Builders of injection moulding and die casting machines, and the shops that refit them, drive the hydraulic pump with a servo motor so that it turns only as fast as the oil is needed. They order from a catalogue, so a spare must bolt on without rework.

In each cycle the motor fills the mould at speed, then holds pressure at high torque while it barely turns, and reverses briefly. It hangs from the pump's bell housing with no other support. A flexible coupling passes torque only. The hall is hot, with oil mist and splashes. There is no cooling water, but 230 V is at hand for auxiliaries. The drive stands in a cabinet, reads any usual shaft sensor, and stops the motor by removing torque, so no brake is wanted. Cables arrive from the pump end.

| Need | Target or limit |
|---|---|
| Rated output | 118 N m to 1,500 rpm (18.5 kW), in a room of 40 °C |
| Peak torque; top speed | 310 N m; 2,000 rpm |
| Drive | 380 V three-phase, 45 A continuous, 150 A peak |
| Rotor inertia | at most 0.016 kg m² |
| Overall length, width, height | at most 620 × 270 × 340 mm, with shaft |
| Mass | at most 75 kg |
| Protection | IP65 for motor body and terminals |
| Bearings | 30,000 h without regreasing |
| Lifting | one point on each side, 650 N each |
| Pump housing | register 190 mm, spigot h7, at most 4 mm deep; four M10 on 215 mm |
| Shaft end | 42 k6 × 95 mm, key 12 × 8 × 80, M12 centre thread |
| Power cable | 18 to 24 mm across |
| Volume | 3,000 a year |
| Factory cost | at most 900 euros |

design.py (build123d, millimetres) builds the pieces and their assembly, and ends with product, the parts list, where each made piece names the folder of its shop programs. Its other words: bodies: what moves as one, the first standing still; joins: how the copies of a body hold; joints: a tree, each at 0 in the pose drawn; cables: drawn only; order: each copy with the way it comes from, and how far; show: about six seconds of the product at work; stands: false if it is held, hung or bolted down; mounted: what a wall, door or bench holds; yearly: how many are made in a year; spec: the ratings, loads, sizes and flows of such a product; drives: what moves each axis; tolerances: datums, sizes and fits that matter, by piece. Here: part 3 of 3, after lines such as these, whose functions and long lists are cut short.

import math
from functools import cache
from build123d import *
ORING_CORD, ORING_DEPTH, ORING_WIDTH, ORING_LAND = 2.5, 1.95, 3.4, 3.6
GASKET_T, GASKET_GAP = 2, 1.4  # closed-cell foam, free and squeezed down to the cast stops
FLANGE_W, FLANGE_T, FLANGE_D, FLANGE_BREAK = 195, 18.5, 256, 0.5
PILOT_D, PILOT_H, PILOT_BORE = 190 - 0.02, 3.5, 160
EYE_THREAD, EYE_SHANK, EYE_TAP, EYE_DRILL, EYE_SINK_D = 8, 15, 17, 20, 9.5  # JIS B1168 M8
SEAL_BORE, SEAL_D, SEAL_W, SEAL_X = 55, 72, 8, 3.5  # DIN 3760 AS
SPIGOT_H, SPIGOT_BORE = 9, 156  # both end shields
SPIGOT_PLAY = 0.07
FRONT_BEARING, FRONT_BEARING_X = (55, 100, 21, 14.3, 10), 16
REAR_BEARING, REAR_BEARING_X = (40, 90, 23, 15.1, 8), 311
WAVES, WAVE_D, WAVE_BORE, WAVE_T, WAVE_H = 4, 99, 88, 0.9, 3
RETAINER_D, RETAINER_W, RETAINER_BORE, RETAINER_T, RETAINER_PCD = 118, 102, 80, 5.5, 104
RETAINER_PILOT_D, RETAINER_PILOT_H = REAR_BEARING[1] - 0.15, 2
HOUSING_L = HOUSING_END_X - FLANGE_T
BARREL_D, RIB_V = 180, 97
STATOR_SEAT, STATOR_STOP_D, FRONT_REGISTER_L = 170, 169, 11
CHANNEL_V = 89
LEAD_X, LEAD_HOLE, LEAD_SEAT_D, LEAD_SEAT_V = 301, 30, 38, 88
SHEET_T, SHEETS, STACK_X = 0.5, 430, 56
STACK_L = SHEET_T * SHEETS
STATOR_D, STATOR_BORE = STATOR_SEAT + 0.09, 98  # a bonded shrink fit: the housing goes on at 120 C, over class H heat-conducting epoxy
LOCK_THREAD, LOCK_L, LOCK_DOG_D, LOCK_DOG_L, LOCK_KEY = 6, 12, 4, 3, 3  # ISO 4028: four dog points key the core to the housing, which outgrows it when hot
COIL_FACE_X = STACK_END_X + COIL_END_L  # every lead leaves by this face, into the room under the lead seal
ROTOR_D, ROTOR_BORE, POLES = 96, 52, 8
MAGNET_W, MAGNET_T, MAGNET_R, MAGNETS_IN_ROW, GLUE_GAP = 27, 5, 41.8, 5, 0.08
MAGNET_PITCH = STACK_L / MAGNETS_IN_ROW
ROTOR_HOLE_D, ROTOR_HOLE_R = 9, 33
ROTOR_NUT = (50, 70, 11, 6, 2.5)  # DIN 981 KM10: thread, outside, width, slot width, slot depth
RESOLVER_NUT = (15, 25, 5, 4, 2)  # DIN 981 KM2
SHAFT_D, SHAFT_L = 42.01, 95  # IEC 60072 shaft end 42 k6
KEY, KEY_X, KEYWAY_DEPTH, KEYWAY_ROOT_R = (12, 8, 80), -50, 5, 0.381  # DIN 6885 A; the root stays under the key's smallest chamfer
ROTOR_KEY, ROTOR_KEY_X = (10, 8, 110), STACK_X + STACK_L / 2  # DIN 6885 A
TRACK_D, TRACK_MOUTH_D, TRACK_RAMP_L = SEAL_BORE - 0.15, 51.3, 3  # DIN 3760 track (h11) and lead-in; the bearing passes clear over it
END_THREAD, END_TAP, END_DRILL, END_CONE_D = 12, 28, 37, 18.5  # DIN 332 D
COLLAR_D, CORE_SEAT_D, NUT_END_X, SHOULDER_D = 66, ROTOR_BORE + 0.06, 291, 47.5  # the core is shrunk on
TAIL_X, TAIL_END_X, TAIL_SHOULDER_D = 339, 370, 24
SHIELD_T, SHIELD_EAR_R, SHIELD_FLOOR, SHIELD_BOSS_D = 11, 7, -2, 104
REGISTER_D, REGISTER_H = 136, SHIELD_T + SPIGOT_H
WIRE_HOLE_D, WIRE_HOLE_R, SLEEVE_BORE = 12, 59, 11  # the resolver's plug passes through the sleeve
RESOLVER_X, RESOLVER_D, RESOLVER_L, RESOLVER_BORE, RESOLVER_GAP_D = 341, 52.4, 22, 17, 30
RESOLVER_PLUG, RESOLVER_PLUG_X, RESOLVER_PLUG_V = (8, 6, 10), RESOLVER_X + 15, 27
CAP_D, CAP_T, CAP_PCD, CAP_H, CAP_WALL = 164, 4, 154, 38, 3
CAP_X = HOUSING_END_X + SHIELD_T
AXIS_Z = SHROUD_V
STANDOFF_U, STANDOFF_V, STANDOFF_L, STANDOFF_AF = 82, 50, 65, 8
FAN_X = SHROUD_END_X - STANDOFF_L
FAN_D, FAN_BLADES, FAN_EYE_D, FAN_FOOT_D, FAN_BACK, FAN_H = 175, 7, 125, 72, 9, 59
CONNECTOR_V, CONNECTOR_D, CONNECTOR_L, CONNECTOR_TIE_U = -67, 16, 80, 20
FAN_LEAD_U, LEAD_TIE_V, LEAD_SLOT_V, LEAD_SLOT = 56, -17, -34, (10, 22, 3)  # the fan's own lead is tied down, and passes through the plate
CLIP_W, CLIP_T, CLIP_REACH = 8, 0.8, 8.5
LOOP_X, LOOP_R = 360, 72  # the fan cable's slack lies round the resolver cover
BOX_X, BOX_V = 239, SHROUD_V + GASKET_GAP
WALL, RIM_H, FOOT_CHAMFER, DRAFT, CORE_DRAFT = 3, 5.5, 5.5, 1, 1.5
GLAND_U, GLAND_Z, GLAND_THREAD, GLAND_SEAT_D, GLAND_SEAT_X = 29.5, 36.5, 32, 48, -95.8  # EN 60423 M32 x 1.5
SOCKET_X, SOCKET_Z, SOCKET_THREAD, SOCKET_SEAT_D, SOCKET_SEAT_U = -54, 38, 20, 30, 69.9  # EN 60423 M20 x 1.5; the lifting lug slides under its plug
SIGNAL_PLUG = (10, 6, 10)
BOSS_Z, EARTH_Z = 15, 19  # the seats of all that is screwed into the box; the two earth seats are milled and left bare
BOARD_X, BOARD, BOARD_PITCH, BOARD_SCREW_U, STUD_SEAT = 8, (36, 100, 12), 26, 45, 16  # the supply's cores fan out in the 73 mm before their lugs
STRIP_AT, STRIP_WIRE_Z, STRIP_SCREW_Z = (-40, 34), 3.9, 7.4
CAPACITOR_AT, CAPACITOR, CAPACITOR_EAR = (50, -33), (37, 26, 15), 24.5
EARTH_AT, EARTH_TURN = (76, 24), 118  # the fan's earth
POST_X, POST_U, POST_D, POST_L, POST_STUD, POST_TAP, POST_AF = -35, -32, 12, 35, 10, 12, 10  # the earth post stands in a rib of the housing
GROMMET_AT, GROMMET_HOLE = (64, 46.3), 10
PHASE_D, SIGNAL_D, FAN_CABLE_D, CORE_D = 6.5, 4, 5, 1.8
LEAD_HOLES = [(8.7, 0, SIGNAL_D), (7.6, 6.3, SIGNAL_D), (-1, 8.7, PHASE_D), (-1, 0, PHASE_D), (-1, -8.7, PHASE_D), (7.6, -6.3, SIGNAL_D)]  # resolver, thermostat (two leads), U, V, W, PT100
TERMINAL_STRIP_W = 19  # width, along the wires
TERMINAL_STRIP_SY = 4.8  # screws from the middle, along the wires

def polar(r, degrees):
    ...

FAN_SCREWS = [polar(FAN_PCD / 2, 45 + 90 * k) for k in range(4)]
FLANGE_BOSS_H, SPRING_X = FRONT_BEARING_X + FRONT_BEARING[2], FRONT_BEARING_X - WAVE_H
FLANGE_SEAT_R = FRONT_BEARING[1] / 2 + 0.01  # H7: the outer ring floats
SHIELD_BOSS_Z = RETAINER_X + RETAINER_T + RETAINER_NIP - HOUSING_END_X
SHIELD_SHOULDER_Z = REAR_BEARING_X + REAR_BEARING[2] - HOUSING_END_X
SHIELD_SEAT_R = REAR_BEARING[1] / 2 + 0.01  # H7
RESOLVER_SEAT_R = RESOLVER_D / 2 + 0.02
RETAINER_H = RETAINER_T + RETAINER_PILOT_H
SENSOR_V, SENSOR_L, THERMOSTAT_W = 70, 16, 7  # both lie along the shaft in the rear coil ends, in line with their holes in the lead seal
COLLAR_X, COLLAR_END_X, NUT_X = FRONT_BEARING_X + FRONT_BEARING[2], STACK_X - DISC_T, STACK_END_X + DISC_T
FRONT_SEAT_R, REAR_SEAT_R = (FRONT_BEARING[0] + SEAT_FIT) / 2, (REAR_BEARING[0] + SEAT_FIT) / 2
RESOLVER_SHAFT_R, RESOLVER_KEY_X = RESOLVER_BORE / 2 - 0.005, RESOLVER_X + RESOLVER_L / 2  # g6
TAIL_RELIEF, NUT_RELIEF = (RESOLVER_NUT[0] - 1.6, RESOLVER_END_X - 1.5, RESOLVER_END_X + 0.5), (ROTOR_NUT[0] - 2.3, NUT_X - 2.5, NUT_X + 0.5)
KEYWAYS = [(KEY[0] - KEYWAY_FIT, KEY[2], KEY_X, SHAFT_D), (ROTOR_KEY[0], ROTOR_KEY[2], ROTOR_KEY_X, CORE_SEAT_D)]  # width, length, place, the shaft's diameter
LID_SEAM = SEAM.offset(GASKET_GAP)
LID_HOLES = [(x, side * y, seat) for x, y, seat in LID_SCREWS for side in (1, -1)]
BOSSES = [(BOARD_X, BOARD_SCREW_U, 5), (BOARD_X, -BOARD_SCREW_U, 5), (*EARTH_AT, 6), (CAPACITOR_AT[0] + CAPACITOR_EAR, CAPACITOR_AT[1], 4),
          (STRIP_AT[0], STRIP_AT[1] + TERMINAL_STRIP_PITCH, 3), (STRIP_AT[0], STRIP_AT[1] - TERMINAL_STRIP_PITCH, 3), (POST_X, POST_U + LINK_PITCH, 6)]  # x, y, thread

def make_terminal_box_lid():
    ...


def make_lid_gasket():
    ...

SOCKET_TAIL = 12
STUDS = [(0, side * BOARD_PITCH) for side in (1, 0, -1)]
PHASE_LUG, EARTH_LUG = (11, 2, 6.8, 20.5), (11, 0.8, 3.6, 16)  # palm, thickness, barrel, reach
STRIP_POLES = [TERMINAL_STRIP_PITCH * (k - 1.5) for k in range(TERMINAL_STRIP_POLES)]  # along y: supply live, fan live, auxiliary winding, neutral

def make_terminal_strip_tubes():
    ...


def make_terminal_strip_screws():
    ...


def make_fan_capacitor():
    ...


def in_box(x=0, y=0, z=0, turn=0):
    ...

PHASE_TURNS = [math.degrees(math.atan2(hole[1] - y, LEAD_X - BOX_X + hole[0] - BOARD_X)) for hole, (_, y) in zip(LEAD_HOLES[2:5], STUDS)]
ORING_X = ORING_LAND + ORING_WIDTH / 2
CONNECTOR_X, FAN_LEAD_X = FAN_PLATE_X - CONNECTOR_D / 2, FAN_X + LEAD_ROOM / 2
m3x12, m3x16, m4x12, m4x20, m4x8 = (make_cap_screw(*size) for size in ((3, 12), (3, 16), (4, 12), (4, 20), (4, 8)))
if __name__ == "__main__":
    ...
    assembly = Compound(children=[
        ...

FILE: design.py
        in_box(*STRIP_AT, BOSS_Z, 90) * make_terminal_strip_tubes(),  # Terminal strip tubes-1
        in_box(*STRIP_AT, BOSS_Z, 90) * make_terminal_strip_screws(),  # Terminal strip screws-1
        *[in_box(x, y, BOSS_Z + STRIP_SCREW_Z) * m3x16 for x, y, _ in BOSSES[4:6]],  # Strip screw
        in_box(*CAPACITOR_AT, BOSS_Z) * make_fan_capacitor(),  # Fan capacitor-1
        in_box(*BOSSES[3][:2], BOSS_Z + 2.5) * m4x8,  # Capacitor screw-1
        in_box() * Location(LID_SEAM.offset(-GASKET_T)) * make_lid_gasket(),  # Lid gasket-1
        in_box() * make_terminal_box_lid(),  # Terminal box lid-1
        *[in_box(*hole) * m4x20 for hole in LID_HOLES],  # Lid screw
    ])


# ---------------------------------------------------------------- Cables

FORWARD, REARWARD, UPWARD, DOWNWARD, FARWARD, NEARWARD = (-1, 0, 0), (1, 0, 0), (0, 0, 1), (0, 0, -1), (0, 1, 0), (0, -1, 0)
STRIP_X, STRIP_V = BOX_X + STRIP_AT[0], BOX_V + BOSS_Z + STRIP_WIRE_Z
POLE_Y = [STRIP_AT[1] + y for y in STRIP_POLES]
STRIP_REAR, STRIP_FRONT = STRIP_X + TERMINAL_STRIP_W / 2 - 2, STRIP_X - TERMINAL_STRIP_W / 2 + 2
GROMMET_X, GROMMET_Y, SHEATH_END_V = BOX_X + GROMMET_AT[0], GROMMET_AT[1], BOX_V + WALL + 3
FLOOR_V = BOX_V + BOSS_Z - 2.5  # the thin wires run under the terminal board
BOARD_FRONT, BOARD_REAR = (BOX_X + BOARD_X + side * BOARD[0] / 2 for side in (-1, 1))
BEND = 3.1  # the radius of every bend, in diameters
PHASE_JOINTS = [(34, 63), (42, 56.3), (-34, 63)]  # y, v: the sleeved joints on the face of the rear coil ends


def cable(d, finish, *corners):
    """A lead laid straight from corner to corner, (x, y, v), and rounded at each."""
    points = [Vector(x, y, AXIS_Z + v) for x, y, v in corners]
    ways = [(b - a).normalized() for a, b in zip(points, points[1:])]
    stations = [(points[0], ways[0])]
    for corner, come, go in zip(points[1:], ways, ways[1:]):
        leg = BEND * d * math.tan(math.radians(come.get_angle(go)) / 2)
        stations += [(corner - come * leg, come), (corner + go * leg, go)]
    return {"d": d, "finish": finish, "through": [["frame", list(point), list(way)] for point, way in [*stations, (points[-1], ways[-1])]]}


def phase_lead(joint, hole, stud, turn, finish):
    x, y, v = LEAD_X + hole[0], hole[1], BOX_V + BOSS_Z + STUD_SEAT + PHASE_LUG[2] / 2
    a, b = polar(PHASE_LUG[3], turn)
    return cable(PHASE_D, finish, (COIL_FACE_X + 1, *joint), (x, y, joint[1]), (x, y, v), (BOX_X + BOARD_X + a, stud[1] + b, v))


def to_socket(hole, side):
    """From the lead seal along the far wall, clear of the studs, and between the strip's screws to the signal plug."""
    x, y, v, socket = LEAD_X + hole[0], hole[1], BOX_V + SOCKET_Z + side * (SIGNAL_D / 2 + 0.1), BOX_X + SOCKET_X
    lane, past_board = STRIP_AT[1], BOARD[1] / 2 + 5
    return [(x, y, v), (x, lane, v), (BOARD_REAR + 8, past_board, v), (BOARD_FRONT + 2, past_board, v), (STRIP_X + 5, lane, v), (socket, lane, v),
            (socket, SOCKET_SEAT_U - SOCKET_TAIL - SIGNAL_PLUG[2] / 2, v)]


def resolver_cable():
    x, hole = RESOLVER_PLUG_X, LEAD_HOLES[0]
    return cable(SIGNAL_D, "grey plastic", (x, 0, RESOLVER_PLUG_V + RESOLVER_PLUG[2]), (x, 0, WIRE_HOLE_R), (LEAD_X + hole[0], 0, WIRE_HOLE_R), *to_socket(hole, -1))


def pt100_lead():
    dx, y, _ = hole = LEAD_HOLES[5]
    return cable(SIGNAL_D, "white plastic", (COIL_FACE_X, y, SENSOR_V), (LEAD_X + dx, y, SENSOR_V), *to_socket(hole, 1))


def to_strip(lane, pole):
    """From under the terminal board up into the rear of the strip."""
    return [(BOARD_FRONT - 2, lane, FLOOR_V), (STRIP_REAR + 7, pole, STRIP_V), (STRIP_REAR, pole, STRIP_V)]


def thermostat_lead(side, pole):
    apart, y, lane = side * (CORE_D / 2 + 0.05), LEAD_HOLES[1][1], POLE_Y[0] + side
    x, v = LEAD_X + LEAD_HOLES[1][0] + apart, SENSOR_V - apart
    return cable(CORE_D, "white plastic", (COIL_FACE_X, y, v), (x, y, v), (x, y, FLOOR_V), (x, lane, FLOOR_V), *to_strip(lane, pole))


def fan_lead():
    """Tied down on the fan plate, clear of the impeller, and led through it."""
    return cable(FAN_CABLE_D, "black rubber", (FAN_LEAD_X, FAN_FOOT_D / 2, 0), (FAN_LEAD_X, FAN_LEAD_U, 0), (FAN_LEAD_X, FAN_LEAD_U, LEAD_SLOT_V + 6),
                 (CONNECTOR_X, FAN_LEAD_U, LEAD_SLOT_V - 7), (CONNECTOR_X, FAN_LEAD_U, CONNECTOR_V), (CONNECTOR_X, CONNECTOR_L / 2, CONNECTOR_V))


def fan_cable():
    """Its loop between the connector and the clip lets the fan unit come out far enough to be unplugged."""
    clip_x, clip_v, lane = CAP_X + CAP_T + CLIP_T + FAN_CABLE_D / 2, CAP_PCD / 2 + CLIP_REACH, CHANNEL_V + 3
    return cable(FAN_CABLE_D, "black rubber", (CONNECTOR_X, -CONNECTOR_L / 2, CONNECTOR_V), (CONNECTOR_X, -CONNECTOR_L / 2 - 10, CONNECTOR_V), (CONNECTOR_X, -LOOP_R, -LOOP_R / 2),
                 (LOOP_X, -LOOP_R, LOOP_R / 2), (clip_x, -3 * CLIP_W, clip_v), (clip_x, CLIP_W, clip_v), (clip_x, GROMMET_Y, lane), (GROMMET_X, GROMMET_Y, lane),
                 (GROMMET_X, GROMMET_Y, SHEATH_END_V))


def fan_core(dx, dy, pole, finish):
    x, y, lane = GROMMET_X + dx, GROMMET_Y + dy, STRIP_AT[1] + 1.5 * (dx + dy)
    return cable(CORE_D, finish, (x, y, SHEATH_END_V), (x, y, FLOOR_V + dx + 0.5), (BOARD_REAR + 20, lane, FLOOR_V), *to_strip(lane, pole))


def fan_earth():
    x, y, v = GROMMET_X + 0.95, GROMMET_Y - 0.95, BOX_V + EARTH_Z + EARTH_LUG[2] / 2
    a, b = polar(EARTH_LUG[3], EARTH_TURN)
    return cable(CORE_D, "green plastic", (x, y, SHEATH_END_V), (x, y, v), (BOX_X + EARTH_AT[0] + a, EARTH_AT[1] + b, v))


def capacitor_lead(apart, pole):
    x, y, v = BOARD_REAR + 10 + apart, CAPACITOR_AT[1] + CAPACITOR[1] / 2, BOX_V + BOSS_Z + CAPACITOR[2] / 2
    lane, front = POLE_Y[0] - 11 + apart, STRIP_FRONT - 12 + apart
    return cable(CORE_D, "black plastic", (x, y, v), (x, lane, FLOOR_V), (front, lane, FLOOR_V), (front, pole, STRIP_V), (STRIP_FRONT, pole, STRIP_V))


# ---------------------------------------------------------------- Product


def copies(name, count, first=1):
    return [f"{name}-{k}" for k in range(first, first + count)]


def put(names, way=None, travel=None, **more):
    step = {"put": [names] if isinstance(names, str) else names, **more}
    return {**step, "from": list(way), "travel": travel} if way else step


def stacked(sheets):
    return [put(sheets[0]), *[put(sheet, REARWARD, 2) for sheet in sheets[1:]]]


def made(folder, material, finish):
    return {"folder": folder, "material": material, "finish": finish}


def bought(name, material, finish, grams, *threads, **more):
    return {"bought": name, "material": material, "finish": finish, "grams": grams, **({"threads": list(threads)} if threads else {}), **more}


def thread(male, d, pitch, start, end, at=(0, 0)):
    return {"male": male, "d": d, "pitch": pitch, "from": [*at, start], "to": [*at, end]}


def fit(d, z, size, position=None):
    return {"at": [d / 2, 0, z], "size": size, **({"position": position} if position else {})}


def level(r, z, within):
    return {"at": [r, 0, z], "place": within}


def screw(size, finish="blackened steel"):
    return {"bought": f"ISO4762 {size}", "finish": finish}


def bearing(name, part):
    return {f"{name} {piece}": bought(part, "bearing steel", "steel", grams) for piece, grams in zip(("inner ring", "outer ring", "balls"), (190, 280, 140))}


STATOR_SHEETS, ROTOR_SHEETS = copies("Stator lamination", SHEETS), copies("Rotor lamination", SHEETS)
STATOR_RIM = [*polar(STATOR_D / 2, 45), SHEET_T / 2]
MAGNETS = copies("Rotor magnet", POLES * MAGNETS_IN_ROW)
PANELS = ["Top panel-1", "Shroud panel-1", "Shroud panel-2", "Far panel-1"]
OUTWARD = [UPWARD, NEARWARD, DOWNWARD, FARWARD]
FRONT_RINGS, REAR_RINGS = ([f"{end} bearing {piece}-1" for piece in ("inner ring", "outer ring", "balls")] for end in ("Front", "Rear"))
BLACK, RUBBER = "black paint", "black rubber"
BEARING_GREASE = "high-temperature polyurea grease, -40 to 160 C"
RESOLVER = "brushless resolver size 21, 2 poles, bore 17 with keyway, 7 V 10 kHz, with socket"
FAN = "backward-curved centrifugal fan 175, external-rotor capacitor motor 230 V 53 W with thermal protector"
GLAND = "cable gland M32 x 1.5 with fluted cap, cable 18 to 24 mm, nylon, IP68"
TERMINAL_BOARD = "motor terminal board, 3 studs M6, 690 V 63 A"
TERMINAL_STRIP = "terminal strip, 4 poles, 4 mm2, 450 V, 32 A"
STRIP_CLAMPS = [(x, side * TERMINAL_STRIP_SY) for x in STRIP_POLES for side in (-1, 1)]

product = {
    "name": "Fan-cooled permanent magnet servo motor, 18.5 kW",
    "yearly": 3000,
    "pieces": {
        "Housing": made("housing", "aluminium 6063-T6", BLACK),
        "Flange": made("flange", "ductile iron", "bright steel"),  # the turned mounting face stays bright; edges and back are painted black
        "Rear shield": made("rear_shield", "ductile iron", BLACK),
        "Bearing retainer": made("bearing_retainer", "structural steel S355", "zinc steel"),
        "Resolver cover": made("resolver_cover", "aluminium A380", "aluminium"),
        "Shaft": {**made("shaft", "alloy steel 42CrMo4", "bright steel"),
                  "threads": [thread(True, ROTOR_NUT[0], 1.5, NUT_RELIEF[2], NUT_END_X), thread(True, RESOLVER_NUT[0], 1, TAIL_RELIEF[2], TAIL_END_X),
                              thread(False, END_THREAD, 1.75, -SHAFT_L, END_TAP - SHAFT_L)]},
        "Stator lamination": made("stator_lamination", "electrical steel M400-50A", "steel"),
        "Rotor lamination": made("rotor_lamination", "electrical steel M400-50A", "steel"),
        "Rotor end disc": made("rotor_end_disc", "aluminium 6061-T6", "aluminium"),
        "Shroud panel": made("shroud_panel", "aluminium 6063-T6", BLACK),
        "Top panel": made("top_panel", "aluminium 6063-T6", BLACK),
        "Far panel": made("far_panel", "aluminium 6063-T6", BLACK),
        "Rating plate": made("rating_plate", "aluminium 5052-H32", "aluminium"),
        "Lifting lug": made("lifting_lug", "structural steel S355", BLACK),
        "Nut strip": made("nut_strip", "mild steel S235", "blackened steel"),
        "Rear cover": made("rear_cover", "steel DC01", BLACK),

        "Inlet ring": made("inlet_ring", "steel DC01", BLACK),
        "Fan plate": made("fan_plate", "galvanised steel DX51D", "zinc steel"),
        "Terminal box": made("terminal_box", "aluminium A380", BLACK),
        "Terminal box lid": made("terminal_box_lid", "aluminium A380", BLACK),
        "Box gasket": made("box_gasket", "foam", RUBBER),
        "Lid gasket": made("lid_gasket", "foam", RUBBER),  # self-adhesive on the side of the lid
        "Lead seal": made("lead_seal", "rubber FKM", RUBBER),
        "Stator lock screw": bought("set screw with dog point ISO 4028 M6x12, 45H, precoated with sealing thread lock", "steel", "zinc steel", 1.7,
                                    thread(True, LOCK_THREAD, 1, LOCK_DOG_L, LOCK_L)),
        "Stator winding": bought("enamelled copper wire 1.1 mm, class H, wound as 8-pole three-phase motor winding 380 V 39 A", "copper", "copper", 7500),
        "Slot liners": bought("aramid and polyester slot liners 0.25 mm, class H, set of 36", "aramid paper", "#e8e0c8 plastic", 110),
        "Slot wedges": bought("formed aramid U slot wedges 0.5 mm, class H, set of 36", "aramid paper", "#b8a060 plastic", 55),
        "Layer separators": bought("formed aramid and polyester layer separators 0.25 mm, class H, set of 36", "aramid paper", "#e8e0c8 plastic", 28),
        "Phase papers": bought("aramid and polyester phase papers 0.25 mm, class H, set for one coil end", "aramid paper", "#e8e0c8 plastic", 4.5),
        "Coil lacing": bought("polyester lacing cord 2 mm, class H", "polyester cord", "white plastic", 6),
        "Winding temperature sensor": bought("PT100 winding temperature sensor 4 x 16", "ceramic", "white plastic", 2),
        "Fan thermostat": bought("bimetal winding thermostat, 85 C, closes when hot, 250 V 2.5 A", "steel", "zinc steel", 2),
        "Rotor magnet": bought("NdFeB block magnet N42UH 42.8 x 27 x 5, nickel plated", "neodymium", "nickel", 43.3),
        **bearing("Front bearing", f"deep groove ball bearing 6211-2Z C3, 55 x 100 x 21, 46 kN, {BEARING_GREASE}"),
        **bearing("Rear bearing", f"deep groove ball bearing 6308-2Z C3, 40 x 90 x 23, 42 kN, {BEARING_GREASE}"),
        "Rear circlip": bought("shaft circlip DIN 471 40 x 1.75, groove 37.5 x 1.85", "spring steel", "blackened steel", 6, flexible=True),
        "Wave spring": bought("wave spring washer for bearing 6211, 99 x 88 x 0.9, 4 waves, 290 N at 3 high", "spring steel", "bright steel", 11, flexible=True),
        "Rotor lock nut": bought("slotted lock nut DIN 981 KM10, M50 x 1.5, with thread lock", "steel", "blackened steel", 140, thread(False, ROTOR_NUT[0], 1.5, 0, ROTOR_NUT[2])),
        "Resolver lock nut": bought("slotted lock nut DIN 981 KM2, M15 x 1, with thread lock", "steel", "blackened steel", 10, thread(False, RESOLVER_NUT[0], 1, 0, RESOLVER_NUT[2])),
        "Shaft key": bought("parallel key DIN6885 A 12 x 8 x 80, steel C45", "steel C45", "bright steel", 58),
        "Rotor key": bought("parallel key DIN6885 A 10 x 8 x 110, steel C45", "steel C45", "bright steel", 67),
        "Resolver key": bought("parallel key DIN6885 A 3 x 3 x 14, steel C45", "steel C45", "bright steel", 1),
        "Shaft seal": bought("rotary shaft seal 55 x 72 x 8, type AS, fkm", "rubber FKM", RUBBER, 30),
        "Housing O-ring": bought("O-ring 162 x 2.5, fkm 75", "rubber FKM", RUBBER, 4.7),  # stretched 2.5% in its groove
        "Cover O-ring": bought("O-ring 128 x 2.5, fkm 75", "rubber FKM", RUBBER, 3.7),  # stretched 3% in its groove
        "Eye bolt": bought("eye bolt JIS B1168 M8, 80 kg, zinc-plated", "forged steel", "zinc steel", 35, thread(True, EYE_THREAD, 1.25, -EYE_SHANK, 0)),
        "Resolver stator": bought(RESOLVER, "steel", "steel", 170),
        "Resolver rotor": bought(RESOLVER, "steel", "copper", 70),
        "Resolver plug": bought("keyed crimp plug, 6 poles, 2 mm pitch, with latch, 125 C", "pa6", "white plastic", 1),
        "Cable sleeve": bought("silicone sleeving, bore 11, wall 0.7, cut to length", "silicone", "white plastic", 0.7),
        "Resolver clamp": bought("servo mount clamp 10 mm for M3", "stainless steel", "stainless steel", 1.3),
        "Fan motor": bought(FAN, "aluminium", "aluminium", 620, *[thread(False, 4, 0.7, 0, FAN_BACK - 1, at) for at in FAN_SCREWS]),
        "Fan impeller": bought(FAN, "PA6-GF30 on a steel rotor", "black plastic", 520),
        "Fan standoff": bought("hexagon standoff M5 x 65, female-female, 8 across flats, steel", "steel", "zinc steel", 25, thread(False, 5, 0.8, 0, 13), thread(False, 5, 0.8, STANDOFF_L - 13, STANDOFF_L)),
        "Fan connector": bought("sealed moulded plug and socket M12 S, keyed, 3 poles and leading earth, 630 V 12 A, IP67", "tpu", "black plastic", 30),
        "Fan cable clip": bought("P-clip 5 mm, band 8 wide, plastic-coated steel, M4", "steel", "zinc steel", 2),
        "Connector tie": bought("cable tie 2.5 x 160, nylon, 80 N", "pa66", "black plastic", 0.3, flexible=True),
        "Lead tie": bought("cable tie 2.5 x 100, nylon, 80 N", "pa66", "black plastic", 0.2, flexible=True),
        "Fan capacitor": bought("film capacitor CBB61 for the fan motor, 1.5 uF 450 V, 85 C, with ear and flying leads", "abs filled with film and resin", "black plastic", 20),
        "Fan cable grommet": bought("push-in sealing grommet for a 10 mm hole, cable 5 mm, 3 mm panel, IP67", "rubber EPDM", RUBBER, 0.8, flexible=True),
        "Slot plug": bought("T-slot end plug, slot 8, rubber", "rubber", RUBBER, 1.7),
        "Gland body": bought(GLAND, "pa6", "black plastic", 30, thread(True, GLAND_THREAD, 1.5, -10, 0)),
        "Gland cap": bought(GLAND, "pa6", "black plastic", 14),
        "Gland seal": bought(GLAND, "rubber", RUBBER, 4),
        "Signal socket": bought("signal socket M23, 17 pins, keyed, panel thread M20 x 1.5, IP67, with a header behind", "brass", "nickel", 55, thread(True, SOCKET_THREAD, 1.5, -8, 0)),
        "Signal plug": bought("keyed crimp plug, 10 poles, 2 mm pitch, with latch, 125 C", "pa6", "white plastic", 1),
        "Terminal board": bought(TERMINAL_BOARD, "glass-filled thermoset", "#7a3b22 plastic", 80),
        "Terminal stud": bought(TERMINAL_BOARD, "brass", "brass", 8, thread(True, 6, 1, 0, 15)),
        "Terminal strip housing": bought(TERMINAL_STRIP, "pa6", "white plastic", 6),
        "Terminal strip tubes": bought(TERMINAL_STRIP, "brass", "brass", 6.8, *[thread(False, 3, 0.5, 5.65, 6.275, at) for at in STRIP_CLAMPS]),
        "Terminal strip screws": bought(TERMINAL_STRIP, "zinc steel", "zinc steel", 2.6, *[thread(True, 3, 0.5, 5.65, 11.9, at) for at in STRIP_CLAMPS]),
        "Phase lug": bought("bare ring terminal 10 mm2, M6", "copper, tinned", "tin", 3.6),
        "Earth lug": bought("bare ring terminal 1 mm2, M6", "copper, tinned", "tin", 1),
        "Terminal nut": {"bought": "ISO4032 M6", "finish": "brass"},
        "Terminal washer": {"bought": "ISO7089 M6", "finish": "brass"},
        "Terminal spring washer": bought("spring lock washer M6, DIN 127 B, 6.1 x 11.8 x 1.6", "spring steel", "zinc steel", 0.8),
        "Box screw seal": bought("bonded seal M5, 5.7 x 9 x 1, nitrile", "zinc steel", "zinc steel", 0.2),
        "Earth post": bought("round spacer bolt M6 x 35, male-female, 10 across flats at its top, tinned brass", "brass", "tin", 31,
                             thread(True, 6, 1, -POST_STUD, 0), thread(False, 6, 1, POST_L - POST_TAP, POST_L)),
        "Earth post grommet": bought("push-in sealing grommet for a 20 mm hole, cable 8 to 12 mm, 3 mm panel, IP67", "rubber EPDM", RUBBER, 2.5, flexible=True),
        "Earth link": bought("terminal link M6, 28 between holes, tinned copper 12 x 1.5", "copper, tinned", "tin", 5),
        "Link washer": {"bought": "ISO7089 M6"},
        "Earth lock washer": bought("serrated lock washer DIN 6798 A M6", "spring steel", "zinc steel", 0.4),
        "Lug washer": {"bought": "ISO7089 M6", "finish": "blackened steel"},
        "Rear cover washer": {"bought": "ISO7089 M5", "finish": "blackened steel"},
        "Rating plate rivet": bought("round-head grooved drive rivet ISO 8746 2 x 4, knurled shank", "steel", "zinc steel", 0.2),
        # Every screw that clamps metal on metal goes in with medium thread lock, except the lid's and the earth screws.
        "Flange screw": screw("M6x25"),
        "Shield screw": screw("M6x25"),
        "Lug screw": screw("M6x16"),
        "Earth screw": screw("M6x12", "zinc steel"),
        "Link screw": screw("M6x16", "zinc steel"),
        "Retainer screw": screw("M5x45"),
        "Standoff screw": screw("M5x12"),
        "Rear cover screw": screw("M5x16"),
        "Box screw": screw("M5x16"),
        "Board screw": screw("M5x20"),
        "Lid screw": screw("M4x20"),
        "Resolver cover screw": screw("M4x12"),
        "Fan screw, thread lock": screw("M4x8"),
        "Capacitor screw": screw("M4x8"),
        "Panel screw": screw("M3x16"),
        "Clamp screw": screw("M3x12"),
        "Strip screw": screw("M3x16"),
    },
    "bodies": {
        "frame": [],
        "rotor": ["Shaft-1", "Shaft key-1", "Rotor key-1", *ROTOR_SHEETS, *MAGNETS, *copies("Rotor end disc", 2), "Rotor lock nut-1", *FRONT_RINGS[::2], *REAR_RINGS[::2],
                  "Rear circlip-1", "Resolver key-1", "Resolver rotor-1", "Resolver lock nut-1"],
        "fan": ["Fan impeller-1"],
    },
    "joins": [
        *[[sheet, "Housing-1", "press"] for sheet in (STATOR_SHEETS[0], STATOR_SHEETS[-1])],
        *[[a, b, "weld"] for a, b in zip(STATOR_SHEETS, STATOR_SHEETS[1:])],
        *[[sheet, "Shaft-1", "press"] for sheet in (ROTOR_SHEETS[0], ROTOR_SHEETS[-1])],
        *[[a, b, "glue"] for a, b in zip(ROTOR_SHEETS, ROTOR_SHEETS[1:])],  # the strip comes coated with bonding varnish, which is baked in the stacking press
        *[[magnet, ROTOR_SHEETS[(2 * (k // POLES) + 1) * SHEETS // MAGNETS_IN_ROW // 2], "glue"] for k, magnet in enumerate(MAGNETS)],  # bonded all along
        ["Slot liners-1", STATOR_SHEETS[0], "glue"],  # the impregnating resin bonds them to every sheet
        *[["Stator winding-1", name, "glue"] for name in ("Slot liners-1", "Slot wedges-1", "Layer separators-1", *copies("Phase papers", 2))],
        ["Coil lacing-1", "Stator winding-1", "tie"],
        ["Winding temperature sensor-1", "Stator winding-1", "glue"],
        ["Fan thermostat-1", "Stator winding-1", "glue"],
        [FRONT_RINGS[0], "Shaft-1", "press"],
        [REAR_RINGS[0], "Shaft-1", "press"],
        ["Shaft key-1", "Shaft-1", "press"],  # tapped into its P9 keyway
        ["Shaft seal-1", "Flange-1", "press"],  # sold 0.3 over its size; drawn size on size
        ["Lead seal-1", "Housing-1", "press"],
        ["Cable sleeve-1", "Rear shield-1", "press"],
        *[[plug, socket, "press"] for plug, socket in (("Resolver plug-1", "Resolver stator-1"), ("Signal plug-1", "Signal socket-1"))],  # they are plugged in and latch
        *[[tie, held, "tie"] for tie in copies("Connector tie", 2) for held in ("Fan connector-1", "Fan plate-1")],
        ["Lead tie-1", "Fan plate-1", "tie"],
        ["Lid gasket-1", "Terminal box lid-1", "glue"],
        *[[rivet, "Far panel-1", "press"] for rivet in copies("Rating plate rivet", 4)],
        ["Inlet ring-1", "Rear cover-1", "weld"],  # spot welds
        *[[plug, PANELS[k // 2], "press"] for k, plug in enumerate(copies("Slot plug", 8))],
    ],
    "joints": [
        {"name": "shaft", "type": "hinge", "on": "frame", "moves": "rotor", "at": [FRONT_BEARING_X, 0, AXIS_Z], "axis": [1, 0, 0]},
        {"name": "fan", "type": "hinge", "on": "frame", "moves": "fan", "at": [FAN_X + 25, 0, AXIS_Z], "axis": [1, 0, 0]},
    ],
    "drives": [
        {"joint": "shaft", "by": ["Stator winding-1", "Rotor magnet-1"], "rated": 118, "peak": 310, "speed": 12000, "brake": False},  # rated torque to 1,500 rpm, top speed 2,000
        {"joint": "fan", "by": ["Fan motor-1", "Fan impeller-1"], "rated": 0.1, "peak": 0.15, "speed": 14400, "brake": False},  # switched by the thermostat, not by the drive
    ],
    # Power: 380 V three-phase from the servo drive, 39 A rated and 130 A peak, through the near gland to studs U, V, W; three 10 mm2 leads go on to the winding.
    # Earth: the supply's earth core goes under the link's screw on the box; the copper link leads on to the post, which is never undone. The fan's earth core has its own boss.
    # The post bears on a bare spot face of the housing through a serrated washer, with contact grease and no sealant; lacquer covers the joint once it is tight.
    # Fan: 230 V 0.25 A, fused 1 A in the cabinet, through the far gland to the strip; live runs through the 85 C thermostat, the 1.5 uF capacitor feeds the auxiliary winding.
    # The installer fits a reducing insert for the fan's thin cord in the far gland
    # Resolver: 7 V 10 kHz from the drive, socket pins 7 and 10; sine 14 and 4, cosine 5 and 6. PT100: 1 mA from the drive, pins 8 and 9.
    # Every lead that touches the winding or the housing is insulated with silicone or PTFE, for 180 C.
    # Stop: the drive removes torque through its safety input; there is no brake.
    "cables": [
        *[phase_lead(*lead) for lead in zip(PHASE_JOINTS, LEAD_HOLES[2:5], STUDS, PHASE_TURNS, ("brown plastic", "black plastic", "grey plastic"))],
        resolver_cable(),
        pt100_lead(),
        thermostat_lead(-1, POLE_Y[0]),
        thermostat_lead(1, POLE_Y[1]),
        fan_lead(),
        fan_cable(),
        fan_core(-0.95, -0.95, POLE_Y[1], "black plastic"),
        fan_core(-0.95, 0.95, POLE_Y[2], "brown plastic"),
        fan_core(0.95, 0.95, POLE_Y[3], "blue plastic"),
        fan_earth(),
        capacitor_lead(3, POLE_Y[1]),
        capacitor_lead(0, POLE_Y[2]),
    ],
    "order": [
        {"group": "stator", "steps": [
            *stacked(STATOR_SHEETS),
            put("Slot liners-1", REARWARD, 230),
            put("Layer separators-1", REARWARD, 240),  # separators and papers are really laid in coil by coil
            put("Phase papers-1", FORWARD, 10),
            put("Phase papers-2", REARWARD, 10),
            put("Stator winding-1", in_place="wound"),
            put("Slot wedges-1", REARWARD, 260),
            put(["Winding temperature sensor-1", "Fan thermostat-1"], REARWARD, 25),
            put("Coil lacing-1", in_place="tied")]},
        # The stator stands on a mandrel that is keyed into a slot's mouth, with its leads straight behind it, and the hot housing drops over it.
        put("@stator"),
        put("Housing-1", FORWARD, 300),
        *[put(name, way, 20) for name, way in zip(copies("Stator lock screw", 4), OUTWARD)],  # run in while the housing is still hot, and nipped up once it is cold
        # With the rear end still open, the leads and the resolver's cable are passed up through the seal; their lugs and the signal plug's shell go on afterwards.
        put("Lead seal-1", UPWARD, 20),
        # The magnets go in unmagnetised, before the core is heated for the shaft; the finished rotor is magnetised and balanced.
        {"group": "rotor core", "steps": [*stacked(ROTOR_SHEETS), *[put(MAGNETS[k * POLES:(k + 1) * POLES], REARWARD, STACK_L - k * MAGNET_PITCH + 5) for k in range(MAGNETS_IN_ROW)]]},
        {"group": "shield", "steps": [put("Rear shield-1"), put("Housing O-ring-2", FORWARD, 20), put("Cover O-ring-1", REARWARD, 10), put("Cable sleeve-1", REARWARD, 25)]},
        {"group": "rotor", "steps": [
            put("Shaft-1"),
            put("Rotor end disc-1", REARWARD, 330),
            put(["Rotor key-1", "Resolver key-1"], UPWARD, 15),
            put("@rotor core", REARWARD, 320),
            put("Rotor end disc-2", REARWARD, 105),
            put("Rotor lock nut-1", REARWARD, 100),
            put("Bearing retainer-1", REARWARD, 75),
            put(REAR_RINGS, REARWARD, 70),
            put("Rear circlip-1", REARWARD, 45),
            put("@shield", REARWARD, 70),
            put(copies("Retainer screw", 4), REARWARD, 55)]},
        # A guide bar in the shaft's end thread keeps the magnets off the bore; the warm front bearing and the flange follow along it.
        # The resolver's plug is handed through the sleeve before the shield closes.
        put("@rotor", REARWARD, 430),
        put(copies("Shield screw", 8), REARWARD, 35),
        put(FRONT_RINGS, FORWARD, 140),
        {"group": "flange", "steps": [put("Flange-1"), put("Housing O-ring-1", REARWARD, 20), put("Wave spring-1", REARWARD, 35)]},
        put("@flange", FORWARD, 140),
        put(copies("Flange screw", 8), FORWARD, 35),
        put("Shaft seal-1", FORWARD, 110),
        put(["Resolver stator-1", "Resolver rotor-1"], REARWARD, 40),
        put("Resolver lock nut-1", REARWARD, 15),
        put(copies("Resolver clamp", 3), REARWARD, 25),
        put(copies("Clamp screw", 3), REARWARD, 25),  # tightened and lacquered once the resolver's stator is turned to zero against the back EMF
        put("Resolver plug-1", UPWARD, 8),
        put("Resolver cover-1", REARWARD, 40),
        put("Fan cable clip-1", REARWARD, 40),
        put(copies("Resolver cover screw", 4), REARWARD, 20),
        put("Earth lock washer-4", UPWARD, 15),
        put("Earth post-1", UPWARD, 15),
        # The panels' feet and the rib tops under them are left bare and bedded in heat-conducting paste, so that the panels' fins cool the housing.
        {"group": "far side", "steps": [put("Far panel-1"), put("Rating plate-1", FARWARD, 10), put(copies("Rating plate rivet", 4), FARWARD, 10)]},
        *[step for k, (panel, way) in enumerate(zip([*PANELS[:3], "@far side"], OUTWARD)) for step in (put(panel, way, 50), put(copies("Panel screw", 8, 8 * k + 1), way, 25))],
        put(copies("Slot plug", 8), REARWARD, 15),
        {"group": "fan unit", "steps": [
            put("Fan plate-1"),
            put(["Fan motor-1", "Fan impeller-1"], REARWARD, 20),
            put(copies("Fan screw, thread lock", 4), FORWARD, 15),
            put("Fan connector-1", FORWARD, 15),  # the cable's half is really plugged in as the fan unit goes on
            put([*copies("Connector tie", 2), "Lead tie-1"], in_place="tied"),
            put(copies("Fan standoff", 4), REARWARD, 70),
            put(copies("Standoff screw", 8)[1::2], FORWARD, 20)]},
        {"group": "rear end", "steps": [put("Rear cover-1"), put("Inlet ring-1", FORWARD, 20), put("@fan unit", FORWARD, 20), put(copies("Standoff screw", 8)[::2], REARWARD, 20)]},
        put("@rear end", REARWARD, 100),
        put(copies("Rear cover washer", 8), REARWARD, 10),
        put(copies("Rear cover screw", 8), REARWARD, 25),
        put("Box gasket-1", UPWARD, 25),
        {"group": "box", "steps": [
            put("Terminal box-1"),
            put(["Fan cable grommet-1", "Earth post grommet-1"], UPWARD, 80),
            *[put([f"Gland {part}-{k}" for part in ("body", "cap", "seal")], FORWARD, 20) for k in (1, 2)],
            put("Signal socket-1", FARWARD, 20)]},
        put("@box", UPWARD, 25),
        put(copies("Box screw seal", 4), UPWARD, 80),
        put(copies("Box screw", 4), UPWARD, 90),
        put([f"Terminal strip {part}-1" for part in ("housing", "tubes", "screws")], UPWARD, 60),
        put("Fan capacitor-1", UPWARD, 60),
        put([*copies("Strip screw", 2), "Capacitor screw-1"], UPWARD, 70),
        put(["Terminal board-1", *copies("Terminal stud", 3)], UPWARD, 70),
        put(copies("Board screw", 2), UPWARD, 70),
        put([*copies("Phase lug", 3), "Earth lug-1", "Earth link-1"], UPWARD, 60),
        put([*copies("Terminal washer", 3), "Link washer-1"], UPWARD, 60),
        put([*copies("Terminal spring washer", 3), *copies("Earth lock washer", 3)], UPWARD, 60),
        put([*copies("Terminal nut", 3), *copies("Earth screw", 2), "Link screw-1"], UPWARD, 70),
        put("Signal plug-1", NEARWARD, 8),
        {"group": "lid", "steps": [put("Terminal box lid-1"), put("Lid gasket-1", DOWNWARD, 60)]},
        put("@lid", UPWARD, 60),
        put(copies("Lid screw", 4), UPWARD, 80),
        put(copies("Nut strip", 2), FORWARD, 110),
        *[step for k, way in enumerate((NEARWARD, FARWARD)) for step in (
            put(f"Lifting lug-{k + 1}", way, 15), put(copies("Lug washer", 2, 2 * k + 1), way, 10), put(copies("Lug screw", 2, 2 * k + 1), way, 25))],
        put("Eye bolt-1", UPWARD, 20),
        put("Shaft key-1", UPWARD, 15),
    ],
    "show": [
        {"move": {"shaft": 1080, "fan": 1440}, "seconds": 3, "steady": True},
        {"move": {"shaft": 1260, "fan": 2160}, "seconds": 1.5, "steady": True},
        {"move": {"shaft": 900, "fan": 2880}, "seconds": 1.5, "steady": True},
    ],
    "stands": False,
    "mounted": ["Flange-1"],  # it has no feet: four M10 bolts hold the flange to the pump's bell housing
    "tolerances": {
        "Housing": {"general": "ISO 2768-mK", "datums": [[0, BARREL_D / 2, 0], [STATOR_SEAT / 2, 0, SPIGOT_H / 2]],
                    "features": [fit(STATOR_SEAT, SPIGOT_H / 2, "JS7"), fit(STATOR_SEAT, HOUSING_L / 2, "JS7", 0.04), level(BARREL_D / 2, HOUSING_L, 0.08)]},
        "Stator lamination": {"general": "ISO 2768-f", "datums": [[STATOR_D / 2 - 3, 0, 0], STATOR_RIM], "features": [{"at": STATOR_RIM, "size": "js10"}]},
        "Rotor lamination": {"general": "ISO 2768-f", "datums": [[ROTOR_HOLE_R, 0, 0], [ROTOR_BORE / 2, 0, SHEET_T / 2]], "features": [fit(ROTOR_BORE, SHEET_T / 2, "JS9")]},
        "Flange": {"general": "ISO 2768-mK", "datums": [[0, BARREL_D / 2, FLANGE_T], [(STATOR_SEAT - SPIGOT_PLAY) / 2, 0, FLANGE_T + 1]],
                   "features": [fit(STATOR_SEAT - SPIGOT_PLAY, FLANGE_T + 1, "js7"), fit(2 * FLANGE_SEAT_R, COLLAR_X - 10, "JS7", 0.02), fit(PILOT_D, -PILOT_H / 2, "js7", 0.04),
                                fit(SEAL_D, SEAL_X + SEAL_W / 2, "H8", 0.05), fit(STATOR_SEAT - 2 * ORING_DEPTH, FLANGE_T + ORING_X, "h9"),
                                level((FLANGE_W + PILOT_D) / 4, 0, 0.05), level(WAVE_BORE / 2, SPRING_X, 0.05)]},
        "Rear shield": {"general": "ISO 2768-mK", "datums": [[0, BARREL_D / 2 - 2, 0], [(STATOR_SEAT - SPIGOT_PLAY) / 2, 0, -1]],
                        "features": [fit(STATOR_SEAT - SPIGOT_PLAY, -1, "js7"), fit(2 * SHIELD_SEAT_R, 0, "JS7", 0.03), fit(2 * RESOLVER_SEAT_R, REGISTER_H - 2, "JS7", 0.04),
                                     fit(REGISTER_D - SPIGOT_PLAY, SHIELD_T + 1, "js7"), fit(STATOR_SEAT - 2 * ORING_DEPTH, -ORING_X, "h9"), fit(REGISTER_D - 2 * ORING_DEPTH, SHIELD_T + ORING_X, "h9"),
                                     level(SHIELD_SEAT_R - 2, SHIELD_SHOULDER_Z, 0.03), level(SHIELD_SEAT_R + 3, SHIELD_BOSS_Z, 0.03), level(SHIELD_SEAT_R, REGISTER_H, 0.05)]},
        "Bearing retainer": {"general": "ISO 2768-mK", "datums": [[RETAINER_BORE / 2 + 2, 0, RETAINER_H], [RETAINER_PILOT_D / 2, 0, RETAINER_T + 1]],
                             "features": [fit(RETAINER_PILOT_D, RETAINER_T + 1, "js9"), level(RETAINER_W / 2 - 2, RETAINER_T, 0.05)]},
        "Resolver cover": {"general": "ISO 2768-mK", "datums": [[REGISTER_D / 2 + 3, 0, 0], [REGISTER_D / 2, 0, ORING_X]], "features": [fit(REGISTER_D, ORING_X, "H8")]},
        "Shaft": {"general": "ISO 2768-mK", "datums": [[SHOULDER_D / 2 - 1, 0, REAR_BEARING_X], [FRONT_SEAT_R, 0, COLLAR_X - 10]],
                  "features": [fit(2 * FRONT_SEAT_R, COLLAR_X - 10, "js6"), fit(2 * REAR_SEAT_R, REAR_BEARING_X + 10, "js6", 0.02), fit(SHAFT_D, KEY_X, "js6", 0.02),
                               {**fit(TRACK_D, SEAL_X + SEAL_W / 2, "js8", 0.03), "ra": 0.4}, fit(CORE_SEAT_D, ROTOR_KEY_X, "js6", 0.02), fit(2 * RESOLVER_SHAFT_R, RESOLVER_KEY_X, "js6", 0.02),
                               level(TAIL_SHOULDER_D / 2 - 1, RESOLVER_X, 0.05), level(COLLAR_D / 2 - 2, COLLAR_X, 0.08), level(TRACK_MOUTH_D / 2 - 1, 0, 0.08),
                               *[{"at": [side * KEYWAYS[0][0] / 2, SHAFT_D / 2 - KEYWAY_DEPTH / 2, KEY_X], "place": 0.02} for side in (1, -1)]]},
    },
    "spec": {
        "size": [553, 243, 307],
        "grams": 65000,
        "volts": 380, "watts": 18500, "ip": 65, "rpm": 1500,  # IP65 holds for body and box once the glands grip their cables; the fan room is open
        "mates": [["Flange-1", "PCD 215"], ["Shaft-1", "M12"]],
        "loads": [{"joint": "shaft", "newton_metres": 310}, *[{"on": name, "newtons": 650, "way": [0, 0, 1]} for name in copies("Lifting lug", 2)]],
    },
}
